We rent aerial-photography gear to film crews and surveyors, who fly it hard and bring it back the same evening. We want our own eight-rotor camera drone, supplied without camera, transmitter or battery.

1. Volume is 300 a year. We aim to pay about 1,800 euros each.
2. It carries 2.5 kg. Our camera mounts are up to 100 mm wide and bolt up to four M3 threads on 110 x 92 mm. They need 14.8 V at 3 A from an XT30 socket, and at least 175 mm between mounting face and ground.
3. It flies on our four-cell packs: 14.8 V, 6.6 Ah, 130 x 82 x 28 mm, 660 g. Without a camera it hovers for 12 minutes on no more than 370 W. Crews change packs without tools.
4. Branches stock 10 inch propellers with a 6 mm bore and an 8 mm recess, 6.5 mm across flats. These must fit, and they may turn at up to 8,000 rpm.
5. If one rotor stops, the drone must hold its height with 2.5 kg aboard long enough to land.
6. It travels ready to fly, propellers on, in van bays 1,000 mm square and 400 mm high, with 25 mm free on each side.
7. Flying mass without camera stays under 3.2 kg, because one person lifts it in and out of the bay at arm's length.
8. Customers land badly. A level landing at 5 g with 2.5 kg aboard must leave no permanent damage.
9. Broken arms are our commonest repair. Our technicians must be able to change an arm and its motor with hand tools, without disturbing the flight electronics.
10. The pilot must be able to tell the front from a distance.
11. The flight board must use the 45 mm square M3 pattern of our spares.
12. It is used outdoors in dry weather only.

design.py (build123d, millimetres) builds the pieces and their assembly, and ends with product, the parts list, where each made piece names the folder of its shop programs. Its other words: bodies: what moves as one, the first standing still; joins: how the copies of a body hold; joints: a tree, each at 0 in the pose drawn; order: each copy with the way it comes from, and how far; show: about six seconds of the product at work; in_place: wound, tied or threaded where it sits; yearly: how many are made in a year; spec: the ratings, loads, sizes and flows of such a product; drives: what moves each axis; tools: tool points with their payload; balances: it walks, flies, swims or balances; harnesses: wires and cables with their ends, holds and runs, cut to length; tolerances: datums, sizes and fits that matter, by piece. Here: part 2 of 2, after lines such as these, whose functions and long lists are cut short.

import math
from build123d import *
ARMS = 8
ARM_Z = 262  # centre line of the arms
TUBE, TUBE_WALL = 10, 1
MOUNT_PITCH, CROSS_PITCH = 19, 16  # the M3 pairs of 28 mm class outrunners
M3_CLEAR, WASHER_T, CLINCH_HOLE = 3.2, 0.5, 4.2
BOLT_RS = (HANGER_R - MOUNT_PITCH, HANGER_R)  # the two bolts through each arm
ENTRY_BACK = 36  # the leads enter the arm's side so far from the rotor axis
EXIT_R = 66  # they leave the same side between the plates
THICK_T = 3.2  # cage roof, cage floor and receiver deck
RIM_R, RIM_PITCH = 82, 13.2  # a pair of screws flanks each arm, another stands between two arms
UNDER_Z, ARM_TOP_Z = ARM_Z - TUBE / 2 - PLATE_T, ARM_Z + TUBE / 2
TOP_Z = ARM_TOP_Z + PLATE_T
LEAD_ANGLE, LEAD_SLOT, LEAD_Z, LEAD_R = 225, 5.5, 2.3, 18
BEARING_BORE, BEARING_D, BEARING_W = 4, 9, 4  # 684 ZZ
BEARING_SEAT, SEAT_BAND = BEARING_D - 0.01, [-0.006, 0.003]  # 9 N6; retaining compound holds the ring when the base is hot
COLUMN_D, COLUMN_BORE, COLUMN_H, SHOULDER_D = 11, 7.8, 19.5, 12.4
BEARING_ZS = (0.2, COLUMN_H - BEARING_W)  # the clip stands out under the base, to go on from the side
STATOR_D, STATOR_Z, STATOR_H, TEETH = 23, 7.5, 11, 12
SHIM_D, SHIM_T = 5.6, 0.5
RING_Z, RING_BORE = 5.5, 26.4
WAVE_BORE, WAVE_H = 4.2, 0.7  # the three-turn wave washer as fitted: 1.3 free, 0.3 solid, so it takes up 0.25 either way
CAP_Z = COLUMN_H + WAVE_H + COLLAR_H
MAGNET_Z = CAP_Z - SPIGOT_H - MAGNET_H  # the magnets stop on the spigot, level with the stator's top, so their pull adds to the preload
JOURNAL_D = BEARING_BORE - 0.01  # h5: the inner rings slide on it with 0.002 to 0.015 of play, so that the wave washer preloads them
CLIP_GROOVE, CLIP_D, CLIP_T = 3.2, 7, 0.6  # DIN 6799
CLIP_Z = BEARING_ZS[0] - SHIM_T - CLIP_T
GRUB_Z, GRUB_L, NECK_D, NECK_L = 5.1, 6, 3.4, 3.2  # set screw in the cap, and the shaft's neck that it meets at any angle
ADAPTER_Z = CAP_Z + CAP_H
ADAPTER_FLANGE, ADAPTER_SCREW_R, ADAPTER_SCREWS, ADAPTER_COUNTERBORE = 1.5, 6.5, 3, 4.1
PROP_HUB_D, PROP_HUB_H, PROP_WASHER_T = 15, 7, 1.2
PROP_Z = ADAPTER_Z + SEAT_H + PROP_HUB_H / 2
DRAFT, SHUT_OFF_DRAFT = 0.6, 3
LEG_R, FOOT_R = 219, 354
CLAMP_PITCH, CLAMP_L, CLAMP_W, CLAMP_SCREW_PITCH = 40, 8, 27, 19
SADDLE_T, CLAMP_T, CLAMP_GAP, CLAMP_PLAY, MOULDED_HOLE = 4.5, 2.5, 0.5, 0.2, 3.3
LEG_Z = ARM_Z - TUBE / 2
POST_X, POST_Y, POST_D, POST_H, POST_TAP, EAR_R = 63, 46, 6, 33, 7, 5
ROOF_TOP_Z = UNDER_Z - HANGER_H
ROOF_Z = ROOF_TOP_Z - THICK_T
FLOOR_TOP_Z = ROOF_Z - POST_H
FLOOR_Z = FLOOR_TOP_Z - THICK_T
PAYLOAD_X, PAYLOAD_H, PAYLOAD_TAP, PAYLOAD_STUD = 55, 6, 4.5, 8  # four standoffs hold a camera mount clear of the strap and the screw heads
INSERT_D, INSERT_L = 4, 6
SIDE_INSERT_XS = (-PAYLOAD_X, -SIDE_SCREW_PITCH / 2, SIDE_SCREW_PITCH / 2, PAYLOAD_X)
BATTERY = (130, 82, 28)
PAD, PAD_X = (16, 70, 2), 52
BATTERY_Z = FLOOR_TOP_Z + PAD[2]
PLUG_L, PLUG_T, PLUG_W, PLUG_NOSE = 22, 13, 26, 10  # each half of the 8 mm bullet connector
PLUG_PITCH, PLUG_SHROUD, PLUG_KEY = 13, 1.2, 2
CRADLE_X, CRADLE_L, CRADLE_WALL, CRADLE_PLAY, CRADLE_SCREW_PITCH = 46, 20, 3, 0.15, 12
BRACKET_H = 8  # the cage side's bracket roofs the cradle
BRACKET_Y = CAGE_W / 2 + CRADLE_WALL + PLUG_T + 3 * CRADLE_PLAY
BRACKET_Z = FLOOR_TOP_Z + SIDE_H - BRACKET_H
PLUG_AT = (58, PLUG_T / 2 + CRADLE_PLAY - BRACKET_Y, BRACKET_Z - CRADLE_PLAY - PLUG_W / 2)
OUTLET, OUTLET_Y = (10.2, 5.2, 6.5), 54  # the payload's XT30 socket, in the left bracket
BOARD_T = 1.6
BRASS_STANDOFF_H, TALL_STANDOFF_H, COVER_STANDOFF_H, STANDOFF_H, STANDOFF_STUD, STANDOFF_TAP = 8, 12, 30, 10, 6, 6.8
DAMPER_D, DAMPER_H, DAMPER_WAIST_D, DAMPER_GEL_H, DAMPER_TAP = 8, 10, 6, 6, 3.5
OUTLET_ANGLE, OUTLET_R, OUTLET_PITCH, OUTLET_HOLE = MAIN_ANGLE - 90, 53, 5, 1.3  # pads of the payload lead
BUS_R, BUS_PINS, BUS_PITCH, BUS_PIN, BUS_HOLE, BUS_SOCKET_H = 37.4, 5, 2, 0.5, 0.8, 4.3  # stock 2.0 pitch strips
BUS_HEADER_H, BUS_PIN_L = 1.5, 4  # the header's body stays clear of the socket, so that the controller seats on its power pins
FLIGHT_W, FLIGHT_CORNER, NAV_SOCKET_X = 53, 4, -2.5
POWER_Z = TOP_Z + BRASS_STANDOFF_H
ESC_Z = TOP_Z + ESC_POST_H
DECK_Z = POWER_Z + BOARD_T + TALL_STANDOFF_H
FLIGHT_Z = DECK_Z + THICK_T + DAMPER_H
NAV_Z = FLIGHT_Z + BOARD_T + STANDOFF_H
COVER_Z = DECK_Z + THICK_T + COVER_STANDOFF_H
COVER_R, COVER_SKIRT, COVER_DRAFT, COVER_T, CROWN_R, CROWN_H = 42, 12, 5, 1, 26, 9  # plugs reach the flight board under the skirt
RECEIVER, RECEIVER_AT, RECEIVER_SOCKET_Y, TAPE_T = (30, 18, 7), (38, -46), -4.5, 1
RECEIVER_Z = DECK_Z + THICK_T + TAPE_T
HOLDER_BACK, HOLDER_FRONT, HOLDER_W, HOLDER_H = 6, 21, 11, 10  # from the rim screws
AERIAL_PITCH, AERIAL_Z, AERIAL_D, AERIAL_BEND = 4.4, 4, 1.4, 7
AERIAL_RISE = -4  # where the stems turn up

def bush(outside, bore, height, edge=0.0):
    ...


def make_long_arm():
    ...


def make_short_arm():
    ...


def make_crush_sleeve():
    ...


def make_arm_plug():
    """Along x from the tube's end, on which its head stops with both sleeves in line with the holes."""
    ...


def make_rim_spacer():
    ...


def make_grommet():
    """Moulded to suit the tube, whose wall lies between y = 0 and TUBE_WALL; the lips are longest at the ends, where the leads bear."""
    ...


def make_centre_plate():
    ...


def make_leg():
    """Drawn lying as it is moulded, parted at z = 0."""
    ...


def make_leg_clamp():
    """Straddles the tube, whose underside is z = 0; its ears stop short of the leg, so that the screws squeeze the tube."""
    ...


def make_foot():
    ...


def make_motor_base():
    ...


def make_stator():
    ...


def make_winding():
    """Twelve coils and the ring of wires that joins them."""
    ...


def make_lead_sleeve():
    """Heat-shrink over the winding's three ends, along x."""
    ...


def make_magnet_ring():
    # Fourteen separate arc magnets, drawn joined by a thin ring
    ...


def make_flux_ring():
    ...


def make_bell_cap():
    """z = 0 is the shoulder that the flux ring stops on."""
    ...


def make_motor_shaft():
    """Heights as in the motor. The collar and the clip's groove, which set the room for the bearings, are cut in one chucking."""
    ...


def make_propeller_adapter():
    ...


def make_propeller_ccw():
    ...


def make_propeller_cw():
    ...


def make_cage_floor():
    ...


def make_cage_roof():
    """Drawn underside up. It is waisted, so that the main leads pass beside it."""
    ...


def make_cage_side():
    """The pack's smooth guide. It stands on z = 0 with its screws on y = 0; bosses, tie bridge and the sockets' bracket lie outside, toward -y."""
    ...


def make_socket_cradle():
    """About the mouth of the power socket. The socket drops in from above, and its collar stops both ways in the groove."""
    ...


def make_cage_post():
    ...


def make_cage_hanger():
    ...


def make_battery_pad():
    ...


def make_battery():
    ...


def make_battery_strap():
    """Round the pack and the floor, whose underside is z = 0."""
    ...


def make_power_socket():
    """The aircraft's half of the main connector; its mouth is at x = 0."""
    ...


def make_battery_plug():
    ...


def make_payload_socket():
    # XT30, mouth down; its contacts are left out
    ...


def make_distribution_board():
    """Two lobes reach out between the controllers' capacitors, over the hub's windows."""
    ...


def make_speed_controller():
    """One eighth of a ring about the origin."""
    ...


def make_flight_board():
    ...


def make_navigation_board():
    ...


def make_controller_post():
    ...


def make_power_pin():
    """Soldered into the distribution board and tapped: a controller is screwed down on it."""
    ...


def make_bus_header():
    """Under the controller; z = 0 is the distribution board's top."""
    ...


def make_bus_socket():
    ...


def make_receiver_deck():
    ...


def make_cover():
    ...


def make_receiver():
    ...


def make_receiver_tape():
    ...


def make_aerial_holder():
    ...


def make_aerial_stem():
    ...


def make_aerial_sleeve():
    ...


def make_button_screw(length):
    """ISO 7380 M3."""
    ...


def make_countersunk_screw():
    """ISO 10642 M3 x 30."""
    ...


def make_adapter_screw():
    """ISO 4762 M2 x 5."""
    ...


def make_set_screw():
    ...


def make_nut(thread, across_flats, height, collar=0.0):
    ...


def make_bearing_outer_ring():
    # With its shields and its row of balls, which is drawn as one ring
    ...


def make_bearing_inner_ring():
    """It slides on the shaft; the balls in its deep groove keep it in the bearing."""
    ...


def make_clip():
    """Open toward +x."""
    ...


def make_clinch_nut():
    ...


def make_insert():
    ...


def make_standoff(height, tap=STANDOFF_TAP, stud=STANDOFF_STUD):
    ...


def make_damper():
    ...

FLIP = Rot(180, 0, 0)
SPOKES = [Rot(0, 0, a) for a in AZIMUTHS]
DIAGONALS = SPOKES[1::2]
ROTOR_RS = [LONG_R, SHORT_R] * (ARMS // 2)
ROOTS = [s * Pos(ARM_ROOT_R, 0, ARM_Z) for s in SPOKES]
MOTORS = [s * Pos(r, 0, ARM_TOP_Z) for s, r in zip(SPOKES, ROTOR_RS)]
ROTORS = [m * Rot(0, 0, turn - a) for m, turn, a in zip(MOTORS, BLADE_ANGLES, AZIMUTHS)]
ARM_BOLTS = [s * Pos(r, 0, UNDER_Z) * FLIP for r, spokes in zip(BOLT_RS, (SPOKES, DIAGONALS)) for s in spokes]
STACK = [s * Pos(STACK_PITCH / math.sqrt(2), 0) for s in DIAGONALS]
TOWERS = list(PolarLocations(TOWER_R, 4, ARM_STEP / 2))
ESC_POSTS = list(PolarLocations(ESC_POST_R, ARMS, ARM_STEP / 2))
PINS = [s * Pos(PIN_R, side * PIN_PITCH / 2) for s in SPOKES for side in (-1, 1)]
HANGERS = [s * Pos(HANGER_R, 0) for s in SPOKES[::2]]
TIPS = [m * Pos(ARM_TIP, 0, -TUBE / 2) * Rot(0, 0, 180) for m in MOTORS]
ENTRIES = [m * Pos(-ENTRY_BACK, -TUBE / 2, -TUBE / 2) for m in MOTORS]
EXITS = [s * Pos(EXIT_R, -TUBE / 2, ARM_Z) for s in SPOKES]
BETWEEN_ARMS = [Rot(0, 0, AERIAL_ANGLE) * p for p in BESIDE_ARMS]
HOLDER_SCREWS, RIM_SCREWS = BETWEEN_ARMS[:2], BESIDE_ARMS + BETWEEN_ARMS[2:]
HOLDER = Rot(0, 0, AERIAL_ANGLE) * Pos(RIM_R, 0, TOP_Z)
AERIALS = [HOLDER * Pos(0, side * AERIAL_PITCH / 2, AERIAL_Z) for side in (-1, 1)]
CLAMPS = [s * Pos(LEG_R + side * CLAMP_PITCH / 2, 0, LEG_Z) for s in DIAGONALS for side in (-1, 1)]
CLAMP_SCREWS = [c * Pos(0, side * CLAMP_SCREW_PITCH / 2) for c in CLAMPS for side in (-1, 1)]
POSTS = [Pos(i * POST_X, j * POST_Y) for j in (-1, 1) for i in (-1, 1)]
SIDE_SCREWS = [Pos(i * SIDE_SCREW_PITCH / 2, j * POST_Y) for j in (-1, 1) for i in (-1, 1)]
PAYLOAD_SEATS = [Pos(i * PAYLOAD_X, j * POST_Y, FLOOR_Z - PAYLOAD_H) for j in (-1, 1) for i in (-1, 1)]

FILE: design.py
SIDES = [Rot(0, 0, turn) * Pos(0, -POST_Y, FLOOR_TOP_Z) for turn in (0, 180)]
CRADLE_SCREWS = [Pos(CRADLE_X + i * CRADLE_SCREW_PITCH / 2, -BRACKET_Y, BRACKET_Z + BRACKET_H / 2) * Rot(90, 0, 0) for i in (-1, 1)]
SADDLE_SEAT = SADDLE_T - CLAMP_SCREW_PITCH / 2 * math.tan(math.radians(DRAFT))

if __name__ == "__main__":
    long_arm, short_arm, centre_plate = make_long_arm(), make_short_arm(), make_centre_plate()
    sleeve, spacer, grommet, arm_washer = make_crush_sleeve(), make_rim_spacer(), make_grommet(), bush(7, M3_CLEAR, WASHER_T)
    leg, leg_clamp, foot = make_leg(), make_leg_clamp(), make_foot()
    motor_base, stator, winding, lead_sleeve = make_motor_base(), make_stator(), make_winding(), make_lead_sleeve()
    magnet_ring, flux_ring, bell_cap, shaft = make_magnet_ring(), make_flux_ring(), make_bell_cap(), make_motor_shaft()
    adapter, propeller_cw, propeller_ccw = make_propeller_adapter(), make_propeller_cw(), make_propeller_ccw()
    outer_ring, inner_ring = make_bearing_outer_ring(), make_bearing_inner_ring()
    shim, clip, set_screw, adapter_screw = bush(SHIM_D, 4.1, SHIM_T), make_clip(), make_set_screw(), make_adapter_screw()
    washer, propeller_nut, lock_nut, nut = bush(15, 5.3, PROP_WASHER_T), make_nut(5, 8, 4.7, 1.5), make_nut(3, 5.5, 2.4, 1.6), make_nut(3, 5.5, 2.4)
    screw = {length: make_button_screw(length) for length in (6, 8, 14, 20, 22, 30)}
    arm_plug, arm_nut, insert, wave_washer = make_arm_plug(), make_clinch_nut(), make_insert(), bush(SHIM_D, WAVE_BORE, WAVE_H)
    spring_washer, nylon_washer = bush(7, M3_CLEAR, WASHER_T), bush(7, M3_CLEAR, WASHER_T)
    hanger_bolt, cover_nut = make_countersunk_screw(), make_nut(3, 5.5, STANDOFF_STUD)
    cage_side, post, hanger, pad = make_cage_side(), make_cage_post(), make_cage_hanger(), make_battery_pad()
    controller, power_pin, bus_header, bus_socket = make_speed_controller(), make_power_pin(), make_bus_header(), make_bus_socket()
    controller_post, payload_standoff = make_controller_post(), make_standoff(PAYLOAD_H, PAYLOAD_TAP, PAYLOAD_STUD)
    standoff, brass_standoff, cover_standoff = make_standoff(STANDOFF_H), make_standoff(BRASS_STANDOFF_H), make_standoff(COVER_STANDOFF_H)
    tall_standoff, damper = make_standoff(TALL_STANDOFF_H), make_damper()
    aerial_stem, aerial_sleeve = make_aerial_stem(), make_aerial_sleeve()
    assembly = Compound(children=[
        *[Pos(0, 0, z) * centre_plate for z in (UNDER_Z, ARM_TOP_Z)],  # Centre plate
        ROOTS[0] * long_arm,  # Front arm-1
        *[p * long_arm for p in ROOTS[2::2]],  # Long arm
        *[p * short_arm for p in ROOTS[1::2]],  # Short arm
        *[s * Pos(r, 0, LEG_Z + TUBE_WALL) * sleeve
          for s, axis in zip(SPOKES, ROTOR_RS) for r in (*BOLT_RS, axis - MOUNT_PITCH / 2, axis + MOUNT_PITCH / 2)],  # Crush sleeve
        *[p * grommet for p in ENTRIES + EXITS],  # Grommet
        *[p * arm_plug for ends in zip(ROOTS, TIPS) for p in ends],  # Arm plug
        *[p * arm_washer for p in ARM_BOLTS],  # Arm washer
        *[p * Pos(0, 0, WASHER_T) * screw[20] for p in ARM_BOLTS],  # Arm bolt, thread lock
        *[p * Pos(0, 0, ROOF_Z) * FLIP * hanger_bolt for p in HANGERS],  # Hanger bolt, thread lock
        *[s * Pos(r, 0, TOP_Z) * arm_nut for s in SPOKES for r in BOLT_RS],  # Arm nut
        *[p * Pos(0, 0, LEG_Z) * spacer for p in BETWEEN_ARMS],  # Rim spacer
        *[p * Pos(0, 0, UNDER_Z) * FLIP * screw[20] for p in RIM_SCREWS],  # Rim screw
        *[p * Pos(0, 0, TOP_Z) * lock_nut for p in RIM_SCREWS],  # Rim lock nut
        *[m * motor_base for m in MOTORS],  # Motor base
        *[m * Pos(side * MOUNT_PITCH / 2, 0, -TUBE) * FLIP * screw[14] for m in MOTORS for side in (-1, 1)],  # Motor screw, thread lock
        *[m * Pos(0, 0, STATOR_Z) * stator for m in MOTORS],  # Stator
        *[m * Pos(0, 0, STATOR_Z) * winding for m in MOTORS],  # Winding
        *[m * Rot(0, 0, LEAD_ANGLE) * lead_sleeve for m in MOTORS],  # Lead sleeve
        *[m * Pos(0, 0, z) * outer_ring for m in MOTORS for z in BEARING_ZS],  # Bearing outer ring
        *[r * Pos(0, 0, z) * inner_ring for r in ROTORS for z in BEARING_ZS],  # Bearing inner ring
        *[r * Pos(0, 0, CLIP_Z + CLIP_T) * shim for r in ROTORS],  # Shim
        *[r * Pos(0, 0, COLUMN_H) * wave_washer for r in ROTORS],  # Wave washer
        *[r * Pos(0, 0, CLIP_Z) * clip for r in ROTORS],  # Shaft clip
        *[r * shaft for r in ROTORS],  # Motor shaft
        *[r * Pos(0, 0, MAGNET_Z) * magnet_ring for r in ROTORS],  # Magnet ring
        *[r * Pos(0, 0, RING_Z) * flux_ring for r in ROTORS],  # Flux ring
        *[r * Pos(0, 0, CAP_Z) * bell_cap for r in ROTORS],  # Bell cap
        *[r * Pos(NECK_D / 2 + GRUB_L, 0, CAP_Z + GRUB_Z) * Rot(0, 90, 0) * set_screw for r in ROTORS],  # Set screw, thread lock
        *[r * Pos(0, 0, ADAPTER_Z) * adapter for r in ROTORS],  # Propeller adapter
        *[r * Pos(0, 0, ADAPTER_Z + ADAPTER_FLANGE) * p * adapter_screw
          for r in ROTORS for p in PolarLocations(ADAPTER_SCREW_R, ADAPTER_SCREWS, 180)],  # Adapter screw, thread lock
        *[r * Pos(0, 0, PROP_Z) * propeller_cw for r in ROTORS[::2]],  # Propeller CW
        *[r * Pos(0, 0, PROP_Z) * propeller_ccw for r in ROTORS[1::2]],  # Propeller CCW
        *[r * Pos(0, 0, PROP_Z + PROP_HUB_H / 2) * washer for r in ROTORS],  # Propeller washer
        *[r * Pos(0, 0, PROP_Z + PROP_HUB_H / 2 + PROP_WASHER_T) * propeller_nut for r in ROTORS],  # Propeller lock nut
        *[s * Pos(LEG_R, 0, LEG_Z) * Rot(90, 0, 0) * leg for s in DIAGONALS],  # Leg
        *[c * leg_clamp for c in CLAMPS],  # Leg clamp
        *[p * Pos(0, 0, -SADDLE_SEAT) * FLIP * screw[22] for p in CLAMP_SCREWS],  # Clamp screw
        *[p * Pos(0, 0, TUBE + CLAMP_T) * lock_nut for p in CLAMP_SCREWS],  # Clamp lock nut
        *[s * Pos(FOOT_R, 0) * foot for s in DIAGONALS],  # Foot
        *[p * Pos(0, 0, ROOF_TOP_Z) * hanger for p in HANGERS],  # Cage hanger
        Pos(0, 0, ROOF_TOP_Z) * FLIP * make_cage_roof(),  # Cage roof-1
        *[p * Pos(0, 0, FLOOR_TOP_Z) * post for p in POSTS],  # Cage post
        *[p * Pos(0, 0, ROOF_TOP_Z) * screw[8] for p in POSTS],  # Roof screw, thread lock
        *[p * cage_side for p in SIDES],  # Cage side
        *[p * insert for p in [s * Pos(x, 0) * FLIP for s in SIDES for x in SIDE_INSERT_XS] + CRADLE_SCREWS],  # Side insert
        Pos(0, 0, FLOOR_Z) * make_cage_floor(),  # Cage floor-1
        *[p * Pos(0, 0, FLOOR_Z) * FLIP * screw[8] for p in POSTS],  # Floor screw, thread lock
        *[p * Pos(0, 0, FLOOR_Z) * FLIP * screw[8] for p in SIDE_SCREWS],  # Side screw, thread lock
        *[p * payload_standoff for p in PAYLOAD_SEATS],  # Payload standoff
        *[Pos(side * PAD_X, 0, FLOOR_TOP_Z) * pad for side in (-1, 1)],  # Battery pad
        Pos(0, 0, BATTERY_Z) * make_battery(),  # Battery-1
        Pos(0, 0, FLOOR_Z) * make_battery_strap(),  # Battery strap-1
        Pos(PLUG_AT) * make_power_socket(),  # Power socket-1
        Pos(PLUG_AT) * make_battery_plug(),  # Battery plug-1
        Pos(PLUG_AT) * make_socket_cradle(),  # Socket cradle-1
        *[p * Pos(0, 0, CRADLE_WALL) * screw[8] for p in CRADLE_SCREWS],  # Cradle screw, thread lock
        Pos(-CRADLE_X, OUTLET_Y, BRACKET_Z) * make_payload_socket(),  # Payload socket-1
        *[p * Pos(0, 0, TOP_Z) * brass_standoff for p in TOWERS],  # Brass standoff
        *[p * Pos(0, 0, TOP_Z) * controller_post for p in ESC_POSTS],  # Controller post
        *[p * Pos(0, 0, ARM_TOP_Z) * FLIP * screw[8] for p in TOWERS + ESC_POSTS],  # Stack bolt, thread lock
        Pos(0, 0, POWER_Z) * make_distribution_board(),  # Distribution board-1
        *[p * Pos(0, 0, POWER_Z + BOARD_T) * power_pin for p in PINS],  # Power pin
        *[s * Pos(BUS_R, 0, POWER_Z + BOARD_T) * bus_socket for s in SPOKES],  # Bus socket
        *[s * Pos(BUS_R, 0, POWER_Z + BOARD_T) * bus_header for s in SPOKES],  # Bus header
        *[s * Pos(0, 0, ESC_Z) * controller for s in SPOKES],  # Speed controller
        *[p * Pos(0, 0, ESC_Z + BOARD_T) * spring_washer for p in PINS],  # Terminal washer
        *[p * Pos(0, 0, ESC_Z + BOARD_T + WASHER_T) * screw[8] for p in PINS],  # Terminal screw
        *[p * Pos(0, 0, ESC_Z + BOARD_T) * nylon_washer for p in ESC_POSTS],  # Controller washer
        *[p * Pos(0, 0, ESC_Z + BOARD_T + WASHER_T) * screw[8] for p in ESC_POSTS],  # Controller screw, thread lock
        *[p * Pos(0, 0, POWER_Z + BOARD_T) * tall_standoff for p in TOWERS],  # Tall standoff
        Pos(0, 0, DECK_Z) * make_receiver_deck(),  # Receiver deck-1
        *[p * Pos(0, 0, DECK_Z + THICK_T) * damper for p in STACK],  # Damper
        *[p * Pos(0, 0, DECK_Z) * FLIP * screw[6] for p in STACK],  # Damper screw, thread lock
        Pos(0, 0, FLIGHT_Z) * make_flight_board(),  # Flight board-1
        *[p * Pos(0, 0, FLIGHT_Z + BOARD_T) * standoff for p in STACK],  # Standoff
        Pos(0, 0, NAV_Z) * make_navigation_board(),  # Navigation board-1
        *[p * Pos(0, 0, NAV_Z + BOARD_T) * nut for p in STACK],  # Stack nut
        *[p * Pos(0, 0, DECK_Z + THICK_T) * cover_standoff for p in TOWERS],  # Cover standoff
        Pos(0, 0, COVER_Z) * make_cover(),  # Cover-1
        *[p * Pos(0, 0, COVER_Z + COVER_T) * cover_nut for p in TOWERS],  # Cover nut
        Pos(*RECEIVER_AT, DECK_Z + THICK_T) * make_receiver_tape(),  # Receiver tape-1
        Pos(*RECEIVER_AT, RECEIVER_Z) * make_receiver(),  # Receiver-1
        HOLDER * make_aerial_holder(),  # Aerial holder-1
        *[p * Pos(0, 0, UNDER_Z) * FLIP * screw[30] for p in HOLDER_SCREWS],  # Holder screw
        *[p * Pos(0, 0, TOP_Z + HOLDER_H) * lock_nut for p in HOLDER_SCREWS],  # Holder lock nut
        *[p * aerial_stem for p in AERIALS],  # Aerial stem
        *[p * aerial_sleeve for p in AERIALS],  # Aerial sleeve
    ])

# ================================================================ product
UP, DOWN = [0, 0, 1], [0, 0, -1]
NUMBERS = range(1, ARMS + 1)
ARM_NAMES = ["Front arm-1" if n == 1 else f"{'Long' if n % 2 else 'Short'} arm-{n // 2}" for n in NUMBERS]
PROPELLERS = [f"Propeller {'CW' if n % 2 else 'CCW'}-{(n + 1) // 2}" for n in NUMBERS]
MOTOR = "frameless brushless outrunner motor kit 2311, 12 teeth, 14 poles, N38SH magnets, 770 rpm/V, 14.8 V 20 A 300 W, sensorless"
CONNECTOR = "polarised two-pole anti-spark connector with 8 mm bullets, 180 A"
AERIAL = "2.4 GHz sleeve aerial on semi-rigid coax"
VOLTS, MOTOR_AMPS, PEAK_AMPS = 14.8, 8.2, 20  # what a controller draws in a steady climb with the full payload, and at full throttle
OUTLET_AMPS = 3  # for the payload
PHASE_AMPS = 10  # in each motor lead at the rated torque


def point(place, x=0.0, y=0.0, z=0.0):
    return [round(v, 3) for v in (place * Pos(x, y, z)).position]


def way(place, x=0.0, y=0.0, z=0.0):
    return [round(v, 5) for v in (place * Pos(x, y, z)).position - place.position]


def copies(piece, count, lot=1):
    """The names of the lot-th set of count copies."""
    return [f"{piece}-{(lot - 1) * count + k + 1}" for k in range(count)]


def put(names, side=None, travel=30):
    return {"put": [names] if isinstance(names, str) else names, **({"from": side, "travel": travel} if side else {})}


def thread(male, d, start, end):
    return {"male": male, "d": d, "pitch": {2: 0.4, 3: 0.5, 5: 0.8}[d], "from": list(start), "to": list(end)}


def stack_threads(height, tap=STANDOFF_TAP, stud=STANDOFF_STUD):
    return [thread(False, 3, (0, 0, 0), (0, 0, tap)), thread(True, 3, (0, 0, height), (0, 0, height + stud))]


def made(folder, material, finish):
    return {"folder": folder, "material": material, "finish": finish}


def button_screw(length, finish="zinc steel"):
    return {"bought": f"ISO7380 M3x{length}", "finish": finish}


def rotor_body(n):
    single = ("Motor shaft", "Bell cap", "Flux ring", "Magnet ring", "Set screw, thread lock", "Shaft clip", "Propeller adapter", "Propeller washer",
              "Propeller lock nut", "Shim", "Wave washer")
    return [*[f"{piece}-{n}" for piece in single], PROPELLERS[n - 1], *copies("Bearing inner ring", 2, n), *copies("Adapter screw, thread lock", ADAPTER_SCREWS, n)]


def arm_joins(n):
    return [[f"Stator-{n}", f"Motor base-{n}", "glue"], [f"Magnet ring-{n}", f"Flux ring-{n}", "glue"],
            *[[f"Flux ring-{n}", f"Bell cap-{n}", how] for how in ("press", "glue")], [f"Motor shaft-{n}", f"Bell cap-{n}", "press"],
            *[[ring, f"Motor base-{n}", how] for ring in copies("Bearing outer ring", 2, n) for how in ("press", "glue")],
            *[[f"Grommet-{k}", ARM_NAMES[n - 1], "snap"] for k in (n, n + ARMS)],
            *[[sleeve, f"Arm plug-{k}", "press"] for k in (2 * n - 1, 2 * n) for sleeve in copies("Crush sleeve", 2, k)],
            *[[plug, ARM_NAMES[n - 1], "glue"] for plug in copies("Arm plug", 2, n)],
            *[[pin, "Distribution board-1", "solder"] for pin in (*copies("Power pin", 2, n), f"Bus socket-{n}")],
            [f"Bus header-{n}", f"Speed controller-{n}", "solder"]]


def arm_steps(n):
    """Bell, motor and arm are built on the bench, and the bell is balanced to ISO 21940 G6.3.
    Each bearing is pressed into the base by its outer ring, with retaining compound for 175 C in the seat.
    Once that has cured, the oiled shaft slides through both by hand, and shim and clip close the stack.
    The leads are drawn straight through to the open root before its plug goes in."""
    motor, rotor = MOTORS[n - 1], ROTORS[n - 1]
    lower, upper = zip(copies("Bearing outer ring", 2, n), copies("Bearing inner ring", 2, n))
    return [
        {"group": f"bell {n}", "steps": [
            put(f"Bell cap-{n}"), put(f"Motor shaft-{n}", DOWN), put(f"Set screw, thread lock-{n}", way(rotor, x=1), 15), put(f"Flux ring-{n}", DOWN),
            put(f"Magnet ring-{n}", DOWN)]},
        {"group": f"motor {n}", "steps": [
            put(f"Motor base-{n}"), put(list(lower), DOWN, 10), put(list(upper), UP, 10), put([f"Stator-{n}", f"Winding-{n}", f"Lead sleeve-{n}"], UP),
            put(f"Wave washer-{n}", UP, 10), put(f"@bell {n}", UP), put(f"Shim-{n}", DOWN, 10), put(f"Shaft clip-{n}", way(rotor, x=-1), 20),
            put(f"Propeller adapter-{n}", UP, 10), put(copies("Adapter screw, thread lock", ADAPTER_SCREWS, n), UP)]},
        *[{"group": f"{end} plug {n}", "steps": [put(f"Arm plug-{k}"), put(copies("Crush sleeve", 2, k), UP, 10)]}
          for end, k in (("root", 2 * n - 1), ("tip", 2 * n))],
        {"group": f"arm {n}", "steps": [
            put(ARM_NAMES[n - 1]), put([f"Grommet-{n}", f"Grommet-{n + ARMS}"], way(motor, y=-1), 10), put(f"@tip plug {n}", way(motor, x=1), 40),
            put(f"@motor {n}", UP, 10), put(copies("Motor screw, thread lock", 2, n), DOWN, 20), put(f"@root plug {n}", way(motor, x=-1), 40)]},
        put(f"@arm {n}", UP, 20)]


# ================================================================ wiring
# Motor rail, 13.2 to 16.8 V from the pack: 24 A at most in hover, 66 A climbing with the full payload, 160 A for seconds, which warm the AWG8 leads
#   by 2 K a second. It runs through the 180 A main connector to the distribution board, by screwed brass pins to the eight speed controllers,
#   and from their MR30 sockets (30 A peak) by three phase leads inside each arm to the motors.
# Each speed controller makes its own 9 V for the gates and 5 V, reads the rotor's position from the idle phase, and its address from its place.
# Logic feed, 0.3 A behind a 1 A fuse: it goes up to the flight board in one lead with the I2C motor bus.
# Payload feed, 3 A behind a 5 A fuse: it goes down to the XT30 socket on the cage's left side.
# 5 V, 2 A at most, from the flight board: its 3.3 V regulator, the navigation lead, the receiver lead and the telemetry socket.
# Left free for the user: camera (roll, tilt, shutter), telemetry and USB on the flight board, a second compass on the navigation board.
# The motor rail has no fuse or cut-off, which would drop the aircraft; the buzzer warns of low voltage.
# A stick command stops the motors, and pulling the main connector isolates them.
LONG_LEAD, SHORT_LEAD = 407, 305
FORWARD, BACK, LEFT, RIGHT = [1, 0, 0], [-1, 0, 0], [0, 1, 0], [0, -1, 0]


def phase_leads(n):
    """On the short arms two leads are crossed in the plug, so that their motors turn anticlockwise."""
    leads = (1, 2, 3) if n % 2 else (1, 3, 2)
    motor, spoke = MOTORS[n - 1], SPOKES[n - 1]
    sleeve = motor * Rot(0, 0, LEAD_ANGLE)
    into_arm = [point(motor, *p) for p in ((-20, -17, 0.5), (-28, -14, -3.5), (-ENTRY_BACK, -TUBE / 2, -TUBE / 2), (-ENTRY_BACK - 12, 0, -TUBE / 2))]
    out_of_arm = [point(spoke, *p) for p in ((RIM_R + 12, 0, ARM_Z), (EXIT_R + 10, 0, ARM_Z), (EXIT_R - 1, -TUBE / 2, ARM_Z), (EXIT_R - 6, -14, ARM_TOP_Z),
                                             (EXIT_R - 3, -14, ESC_Z - 7))]
    return {
        "name": f"Phase leads {n}", "after": f"Motor screw, thread lock-{2 * n}",
        "ends": {"motor": {"on": f"Lead sleeve-{n}", "by": "lead", "at": point(sleeve, LEAD_R, 0, LEAD_Z), "out": way(sleeve, x=1), "row": way(sleeve, y=1)},
                 "esc": {"board": f"Speed controller-{n}", "ref": "J3", "after": f"@controller {n}", "fitted_in_place": True}},
        "runs": [{"via": ["motor", LONG_LEAD if n % 2 else SHORT_LEAD, *into_arm, *out_of_arm, "esc"], "dressed": True}],
        "wires": [[f"PHASE_{phase}", f"motor.{lead}", f"esc.{pin}", "AWG18 silicone black", PHASE_AMPS] for pin, (phase, lead) in enumerate(zip("ABC", leads), 1)]}


def signal_lead(name, after, ends, length, points, cores, **run):
    """Pin to pin; cores: net, colour and amps."""
    first, second = ends
    return {"name": name, "after": after, "ends": ends, "runs": [{"via": [first, length, *points, second], **run}],
            "wires": [[net, f"{first}.{pin}", f"{second}.{pin}", f"AWG28 silicone {colour}", amps] for pin, (net, colour, amps) in enumerate(cores, 1)]}


def aerial_lead(k, length):
    x, y, z = RECEIVER_AT[0] + RECEIVER[0] / 2, RECEIVER_AT[1] + (k - 1.5) * AERIAL_PITCH, RECEIVER_Z + RECEIVER[2] / 2
    return {"name": f"Aerial lead {k}", "after": f"Aerial stem-{k}",
            "ends": {"receiver": {"on": "Receiver-1", "by": "lead", "at": [x, y, z], "out": FORWARD},
                     "aerial": {"on": f"Aerial stem-{k}", "by": "lead", "at": point(AERIALS[k - 1], AERIAL_RISE, 0, AERIAL_BEND), "out": UP}},
            "runs": [["receiver", length, "aerial"]],
            "cables": [{"kind": "coax", "d": 1.13, "from": "receiver", "to": "aerial", "amps": 0.01}]}


MAIN_AMPS = ARMS * MOTOR_AMPS
MAIN_Y, MAIN_Z = PLUG_AT[1:]
HARNESSES = [
    *[phase_leads(n) for n in NUMBERS],
    # Both leads are soldered into the bare distribution board on the bench, and get their sockets on the aircraft.
    {"name": "Payload lead", "after": "Distribution board-1",
     "ends": {"board": {"board": "Distribution board-1", "ref": "J3", "out": DOWN},
              "socket": {"on": "Payload socket-1", "by": "solder", "at": [-CRADLE_X, OUTLET_Y, BRACKET_Z + OUTLET[2]], "out": UP, "row": FORWARD,
                         "pitch": OUTLET_PITCH, "after": "Payload socket-1"}},
     "runs": [["board", 78, [-47, 26, UNDER_Z - 2], [-CRADLE_X, 42, ROOF_TOP_Z + 4], "socket"]],
     "wires": [["VPAYLOAD", "board.1", "socket.1", "AWG20 silicone red", OUTLET_AMPS], ["GND", "board.2", "socket.2", "AWG20 silicone black", OUTLET_AMPS]]},
    {"name": "Main leads", "after": "Distribution board-1",
     "ends": {"board": {"board": "Distribution board-1", "ref": "J1", "out": DOWN},
              "socket": {"on": "Power socket-1", "by": "solder", "at": [PLUG_AT[0] - PLUG_L, MAIN_Y, MAIN_Z], "out": BACK, "row": UP, "pitch": PLUG_PITCH,
                         "after": "@main socket"}},
     "holds": {"silicone": {"by": "glue", "on": "Centre plate-1", "at": [-22, -45, LEG_Z - 1], "along": [-0.1, 0, -1], "after": "@power ring"},
               "tie": {"tie": "Cage side-1", "at": [3, -54, FLOOR_TOP_Z + 10], "along": [1, 0, -0.15], "after": "@main socket"}},
     "runs": [["board", 21, "silicone", 58, "tie", 35, "socket"]],
     "wires": [["VBAT", "board.1", "socket.1", "AWG8 silicone white", MAIN_AMPS], ["GND", "board.2", "socket.2", "AWG8 silicone blue", MAIN_AMPS]]},

    # These leads come with the pack and get their plug on the bench; pack, leads and plug go in as one
    {"name": "Battery leads", "after": "Battery plug-1",
     "ends": {"pack": {"on": "Battery-1", "by": "lead", "at": [BATTERY[0] / 2, -19, BATTERY_Z + BATTERY[2] / 2], "out": FORWARD, "row": DOWN},
              "plug": {"on": "Power socket-1", "drawn": "Battery plug-1", "by": "solder", "at": [PLUG_AT[0] + PLUG_L, MAIN_Y, MAIN_Z], "out": FORWARD,
                       "pins": {pin: [PLUG_AT[0] + PLUG_L, MAIN_Y, MAIN_Z + side * PLUG_PITCH / 2] for pin, side in (("1", -1), ("2", 1))}}},  # plus lies below
     "runs": [["pack", 80, [95, -42, MAIN_Z + 5], "plug"]],
     "wires": [["VBAT", "pack.1", "plug.1", "AWG8 silicone red", MAIN_AMPS], ["GND", "pack.2", "plug.2", "AWG8 silicone black", MAIN_AMPS]]},
    signal_lead("Flight board lead", "@power ring",
                {"power": {"board": "Distribution board-1", "ref": "J2"}, "flight": {"board": "Flight board-1", "ref": "J1", "after": "Flight board-1"}},
                45, [[-31, 0, DECK_Z - 4], [-35, 0, FLIGHT_Z - 3]], [("VFUSED", "red", 0.3), ("SCL", "yellow", 0.01), ("SDA", "green", 0.01), ("GND", "black", 0.3)]),
    signal_lead("Navigation lead", "Navigation board-1", {"flight": {"board": "Flight board-1", "ref": "J2"}, "nav": {"board": "Navigation board-1", "ref": "J1"}},
                24, [[NAV_SOCKET_X, 36, NAV_Z - 2]], [("+5V", "red", 0.05), ("TO_GPS", "white", 0.01), ("FROM_GPS", "blue", 0.01), ("NAV_SCL", "yellow", 0.01),
                                    ("NAV_SDA", "green", 0.01), ("GND", "black", 0.05)]),
    signal_lead("Receiver lead", "Receiver-1",
                {"flight": {"board": "Flight board-1", "ref": "J3"},
                 "receiver": {"on": "Receiver-1", "by": "JST GH 3", "out": BACK, "row": LEFT,
                              "at": [RECEIVER_AT[0] - RECEIVER[0] / 2, RECEIVER_AT[1] + RECEIVER_SOCKET_Y, RECEIVER_Z + RECEIVER[2] / 2]}},
                55, [[1, -50, FLIGHT_Z + 3], [8, -59, FLIGHT_Z]], [("+5V", "red", 0.06), ("RADIO", "white", 0.01), ("GND", "black", 0.06)], cover="white sleeve"),
    aerial_lead(1, 45), aerial_lead(2, 45),  # each is one coax with its aerial, and comes on the receiver
]

LAMINATE, NYLON, BAR = "FR4", "PA6-GF30", "aluminium 6061-T6"
BLACK, ANODISED = "black plastic", "black anodised"
product = {
    "name": "Octocopter drone with four long and four short arms",
    "yearly": 300,
    "pieces": {
        "Centre plate": made("centre_plate", LAMINATE, BLACK),
        "Front arm": made("long_arm", BAR, "red anodised"),
        "Long arm": made("long_arm", BAR, ANODISED),
        "Short arm": made("short_arm", BAR, ANODISED),
        "Crush sleeve": made("crush_sleeve", BAR, "aluminium"),
        "Arm plug": made("arm_plug", "PA6", BLACK),
        "Grommet": made("grommet", "TPE", "black rubber"),
        "Controller post": made("controller_post", BAR, ANODISED),
        "Rim spacer": made("rim_spacer", BAR, "aluminium"),
        "Motor base": made("motor_base", BAR, ANODISED),
        "Motor shaft": made("motor_shaft", "stainless steel 420", "stainless steel"),
        "Flux ring": made("flux_ring", "mild steel S235", "nickel"),
        "Bell cap": made("bell_cap", BAR, ANODISED),
        "Propeller adapter": made("propeller_adapter", "aluminium 7075-T6", "aluminium"),
        "Propeller CW": made("propeller_cw", NYLON, BLACK),
        "Propeller CCW": made("propeller_ccw", NYLON, BLACK),
        "Leg": made("leg", NYLON, BLACK),
        "Leg clamp": made("leg_clamp", NYLON, BLACK),
        "Foot": made("foot", "rubber CR", "black rubber"),
        "Cage hanger": made("cage_hanger", BAR, "aluminium"),
        "Cage post": made("cage_post", BAR, "aluminium"),
        "Cage roof": made("cage_roof", LAMINATE, BLACK),
        "Cage side": made("cage_side", "PA12", BLACK),
        "Socket cradle": made("socket_cradle", "PA12", BLACK),
        "Cage floor": made("cage_floor", LAMINATE, BLACK),
        "Battery pad": made("battery_pad", "foam", "black foam"),
        "Distribution board": made("distribution_board", "FR4", BLACK),
        "Speed controller": made("speed_controller", "FR4", BLACK),
        "Flight board": made("flight_board", "FR4", "green plastic"),
        "Navigation board": made("navigation_board", "FR4", "green plastic"),
        "Power pin": made("power_pin", "brass C360", "tin"),
        "Receiver deck": made("receiver_deck", LAMINATE, BLACK),
        "Cover": made("cover", "PETG", "clear"),
        "Aerial holder": made("aerial_holder", "PA12", BLACK),
        "Stator": {"bought": MOTOR, "material": "electrical steel", "finish": "steel", "grams": 16},
        "Winding": {"bought": MOTOR, "material": "copper", "finish": "copper", "grams": 12},
        "Lead sleeve": {"bought": MOTOR, "material": "polyolefin", "finish": BLACK, "grams": 0.5},
        "Magnet ring": {"bought": MOTOR, "material": "neodymium", "finish": "nickel", "grams": 7.7},
        "Bearing outer ring": {"bought": "BEARING 684"},
        "Bearing inner ring": {"bought": "BEARING 684"},
        "Shim": {"bought": "bearing shim 4 x 5.6 x 0.5", "material": "steel", "finish": "steel", "grams": 0.05},
        "Wave washer": {"bought": "bearing preload wave washer 4.2 x 5.6 x 0.1, 17-7PH, 3 turns of 2.5 waves crest to crest, 1.3 high when free, 5.4 N/mm",
                        "material": "spring steel", "finish": "steel", "grams": 0.03},
        "Shaft clip": {"bought": "DIN6799 3.2"},
        "Set screw, thread lock": {"bought": f"ISO4026 M3x{GRUB_L}"},
        "Adapter screw, thread lock": {"bought": "ISO4762 M2x5"},
        "Propeller washer": {"bought": "large washer ISO 7093 M5, 15 x 1.2", "material": "steel", "finish": "zinc steel", "grams": 1.45},
        "Propeller lock nut": {"bought": "ISO7040 M5"},
        "Motor screw, thread lock": button_screw(14, "blackened steel"),
        "Clamp screw": button_screw(22, "blackened steel"),
        "Hanger bolt, thread lock": {"bought": "ISO10642 M3x30"},
        "Damper screw, thread lock": button_screw(6),
        "Cradle screw, thread lock": button_screw(8, "blackened steel"),
        "Holder screw": button_screw(30),
        "Arm washer": {"bought": "ISO7089 M3"},
        "Terminal washer": {"bought": "DIN137 M3"},
        "Controller washer": {"bought": "NYLON M3"},
        "Arm nut": {"bought": "CLINCH M3"},  # the broaching kind, for laminate
        "Side insert": {"bought": f"INSERT M3x{INSERT_L}"},
        **{name: button_screw(8) for name in ("Roof screw, thread lock", "Floor screw, thread lock", "Side screw, thread lock", "Stack bolt, thread lock",
                                              "Controller screw, thread lock", "Terminal screw")},
        **{name: button_screw(20) for name in ("Arm bolt, thread lock", "Rim screw")},
        **{f"{name} lock nut": {"bought": "ISO10511 M3"} for name in ("Rim", "Clamp", "Holder")},
        "Brass standoff": {"bought": "brass standoff M3 x 8, male-female", "material": "brass", "finish": "nickel", "grams": 1.7,
                           "threads": stack_threads(BRASS_STANDOFF_H)},
        "Payload standoff": {"bought": "steel standoff M3 x 6, male-female, 8 mm stud", "material": "steel", "finish": "blackened steel", "grams": 1.4,
                             "threads": stack_threads(PAYLOAD_H, PAYLOAD_TAP, PAYLOAD_STUD)},
        "Cover nut": {"bought": "nylon long nut M3 x 6", "material": "PA6", "finish": BLACK, "grams": 0.15,
                      "threads": [thread(False, 3, (0, 0, 0), (0, 0, STANDOFF_STUD))]},
        "Stack nut": {"bought": "nylon nut M3", "material": "PA6", "finish": BLACK, "grams": 0.06, "threads": [thread(False, 3, (0, 0, 0), (0, 0, 2.4))]},
        **{name: {"bought": f"nylon standoff M3 x {height}, male-female", "material": "PA6", "finish": BLACK, "grams": round(0.03 * height, 2),
                  "threads": stack_threads(height)}
           for name, height in (("Standoff", STANDOFF_H), ("Tall standoff", TALL_STANDOFF_H), ("Cover standoff", COVER_STANDOFF_H))},
        "Damper": {"bought": "waisted silicone gel vibration mount 8 x 10, M3 male-female, 0.57 N/mm axial, 0.13 N/mm in shear", "material": "silicone",
                   "finish": "grey rubber", "grams": 1.3, "threads": stack_threads(DAMPER_H, DAMPER_TAP)},
        "Bus header": {"bought": f"pin header 1 x 5, 2.0 pitch, body {BUS_HEADER_H} high, pins {BUS_PIN_L} long", "material": "brass", "finish": BLACK, "grams": 0.15},
        "Bus socket": {"bought": f"socket strip 1 x 5, 2.0 pitch, {BUS_SOCKET_H} high", "material": "PA6", "finish": BLACK, "grams": 0.2},
        "Battery": {"bought": "lithium-polymer battery pack 4S flat, 14.8 V 6.6 Ah, 25 C", "material": "pouch cells", "finish": "#d9692a plastic", "grams": 660},
        "Battery strap": {"bought": "hook-and-loop strap 12 x 360", "material": "fabric", "finish": "black fabric", "grams": 5},
        "Power socket": {"bought": f"{CONNECTOR}, male, with a collar", "material": "PA6", "finish": BLACK, "grams": 16},
        "Battery plug": {"bought": f"{CONNECTOR}, female", "material": "PA6", "finish": "red plastic", "grams": 17},
        "Payload socket": {"bought": "XT30 connector, female, 15 A", "material": "PA6", "finish": BLACK, "grams": 1},
        "Receiver": {"bought": "2.4 GHz radio receiver, 5 V 0.3 W, sum signal, two aerial leads", "material": "FR4", "finish": "#e6d86a plastic", "grams": 8},
        "Receiver tape": {"bought": "double-sided foam tape 12 x 1", "material": "foam", "finish": "black foam", "grams": 0.1},
        "Aerial stem": {"bought": AERIAL, "material": "copper", "finish": "dark grey plastic", "grams": 0.6},
        "Aerial sleeve": {"bought": AERIAL, "material": "PVC", "finish": "white plastic", "grams": 0.6},
    },
    "bodies": {"frame": [], **{f"rotor {n}": rotor_body(n) for n in NUMBERS}},
    "joins": [
        *[join for n in NUMBERS for join in arm_joins(n)],
        *[[f"Foot-{k}", f"Leg-{k}", "glue"] for k in range(1, 5)],
        *[[name, "Cage floor-1", "glue"] for name in copies("Battery pad", 2)],
        *[[name, "Aerial holder-1", "glue"] for name in copies("Aerial stem", 2)],
        *[["Receiver tape-1", name, "glue"] for name in ("Receiver deck-1", "Receiver-1")],
        *[["Battery strap-1", name, "tie"] for name in ("Cage floor-1", "Battery-1")],  # it opens by hook and loop, drawn as a closed band
        *[[name, "Centre plate-2", "press"] for name in copies("Arm nut", 16)],
        *[[f"Side insert-{k}", f"Cage side-{side}", "press"] for k, side in enumerate([1] * 4 + [2] * 4 + [1] * 2, 1)],
        ["Payload socket-1", "Cage side-2", "glue"],
        ["Battery plug-1", "Power socket-1", "press"],  # the sprung contacts hold it, and a hand pulls it off
    ],
    "joints": [{"name": f"rotor {n}", "type": "hinge", "on": "frame", "moves": f"rotor {n}", "at": point(MOTORS[n - 1], z=COLUMN_H / 2), "axis": UP} for n in NUMBERS],
    # A motor's rated and peak torque are those of 12 A and 20 A at 770 rpm/V.
    # At 8,000 rpm a propeller takes 0.22 N m and lifts 13 N: twice the weight with the full payload, which hovers at 5,600 rpm and 0.11 N m.
    "drives": [{"joint": f"rotor {n}", "by": [f"Stator-{n}", f"Magnet ring-{n}"], "rated": 0.15, "peak": 0.25, "speed": 8000 * 6} for n in NUMBERS],
    "tools": [{"on": "Cage floor-1", "at": [0, 0, FLOOR_Z], "payload_kg": 2.5}],  # a camera mount as wide as the floor bolts to the four payload standoffs
    "balances": True,
    "tolerances": {"Motor shaft": {"features": [{"at": [JOURNAL_D / 2, 0, COLUMN_H / 2], "size": "h5", "ra": 0.4}]},
                   "Motor base": {"features": [{"at": [BEARING_SEAT / 2, 0, z + BEARING_W / 2], "size": SEAT_BAND} for z in BEARING_ZS]}},
    "harnesses": HARNESSES,
    "order": [
        put("Centre plate-1"),
        *[step for n in NUMBERS for step in arm_steps(n)],
        {"group": "top plate", "steps": [
            put("Centre plate-2"), put(copies("Arm nut", 16), UP), put(copies("Stack bolt, thread lock", 12), DOWN),
            put(copies("Brass standoff", 4) + copies("Controller post", 8), UP)]},
        put(copies("Rim spacer", 16), UP), put("@top plate", UP, 60),
        put(copies("Arm washer", 12), DOWN), put(copies("Arm bolt, thread lock", 12), DOWN),
        put(copies("Rim screw", 30), DOWN), put(copies("Rim lock nut", 30), UP),
        put("Aerial holder-1", UP), put(copies("Holder screw", 2), DOWN, 40), put(copies("Holder lock nut", 2), UP),
        {"group": "power ring", "steps": [put("Distribution board-1"), put(copies("Power pin", 16), UP), put(copies("Bus socket", 8), UP)]},
        put("@power ring", UP, 60), put(copies("Tall standoff", 4), UP),
        *[step for n in NUMBERS for step in ({"group": f"controller {n}", "steps": [put(f"Speed controller-{n}"), put(f"Bus header-{n}", DOWN)]},
                                             put(f"@controller {n}", UP))],
        put(copies("Terminal washer", 16) + copies("Controller washer", 8), UP), put(copies("Terminal screw", 16) + copies("Controller screw, thread lock", 8), UP),
        {"group": "deck", "steps": [put("Receiver deck-1"), put(copies("Damper screw, thread lock", 4), DOWN), put(copies("Damper", 4), UP)]},
        put("@deck", UP), put(copies("Cover standoff", 4), UP),
        put("Flight board-1", UP), put(copies("Standoff", 4), UP), put("Navigation board-1", UP), put(copies("Stack nut", 4), UP),
        put("Receiver tape-1", UP), put("Receiver-1", UP),
        *[put([f"Aerial stem-{k}", f"Aerial sleeve-{k}"], UP) for k in (1, 2)],
        put("Cover-1", UP, 40), put(copies("Cover nut", 4), UP),
        {"group": "cage top", "steps": [put("Cage roof-1"), put(copies("Cage post", 4), DOWN), put(copies("Roof screw, thread lock", 4), UP)]},
        put(copies("Cage hanger", 4), DOWN), put("@cage top", DOWN), put(copies("Hanger bolt, thread lock", 4), DOWN, 70),
        {"group": "right side", "steps": [put("Cage side-1"), put(copies("Side insert", 4), DOWN), put(copies("Side insert", 2, 5), RIGHT)]},
        {"group": "left side", "steps": [put("Cage side-2"), put(copies("Side insert", 4, 2), DOWN)]},
        {"group": "cage bottom", "steps": [
            put("Cage floor-1"), put(copies("Battery pad", 2), UP), put("@right side", UP), put("@left side", UP),
            put(copies("Side screw, thread lock", 4), DOWN), put(copies("Payload standoff", 4), DOWN)]},
        put("@cage bottom", DOWN, 45), put(copies("Floor screw, thread lock", 4), DOWN), put("Payload socket-1", DOWN),
        {"group": "main socket", "steps": [put("Socket cradle-1"), put("Power socket-1", UP, 40)]},
        put("@main socket", RIGHT), put(copies("Cradle screw, thread lock", 2), RIGHT),
        put(copies("Leg clamp", 8), UP), put(copies("Leg", 4), DOWN), put(copies("Clamp screw", 16), DOWN), put(copies("Clamp lock nut", 16), UP),
        put(copies("Foot", 4), DOWN),
        put("Battery-1", [1, 0, 0], 140), {"put": ["Battery strap-1"], "in_place": "wound"}, put("Battery plug-1", [1, 0, 0], 15),
        put(PROPELLERS, UP), put(copies("Propeller washer", 8), UP), put(copies("Propeller lock nut", 8), UP),
    ],
    "show": [{"move": {f"rotor {n}": -clockwise if n % 2 else anticlockwise for n in NUMBERS}, "seconds": 2, "steady": True}
             for clockwise, anticlockwise in ((720, 720), (2880, 2880), (5760, 4320))],
    "spec": {"grams": 2600, "volts": VOLTS, "watts": 370, "run_hours": 0.2, "rpm": 8000, "mates": [["Flight board-1", "holes 45"]]},
}
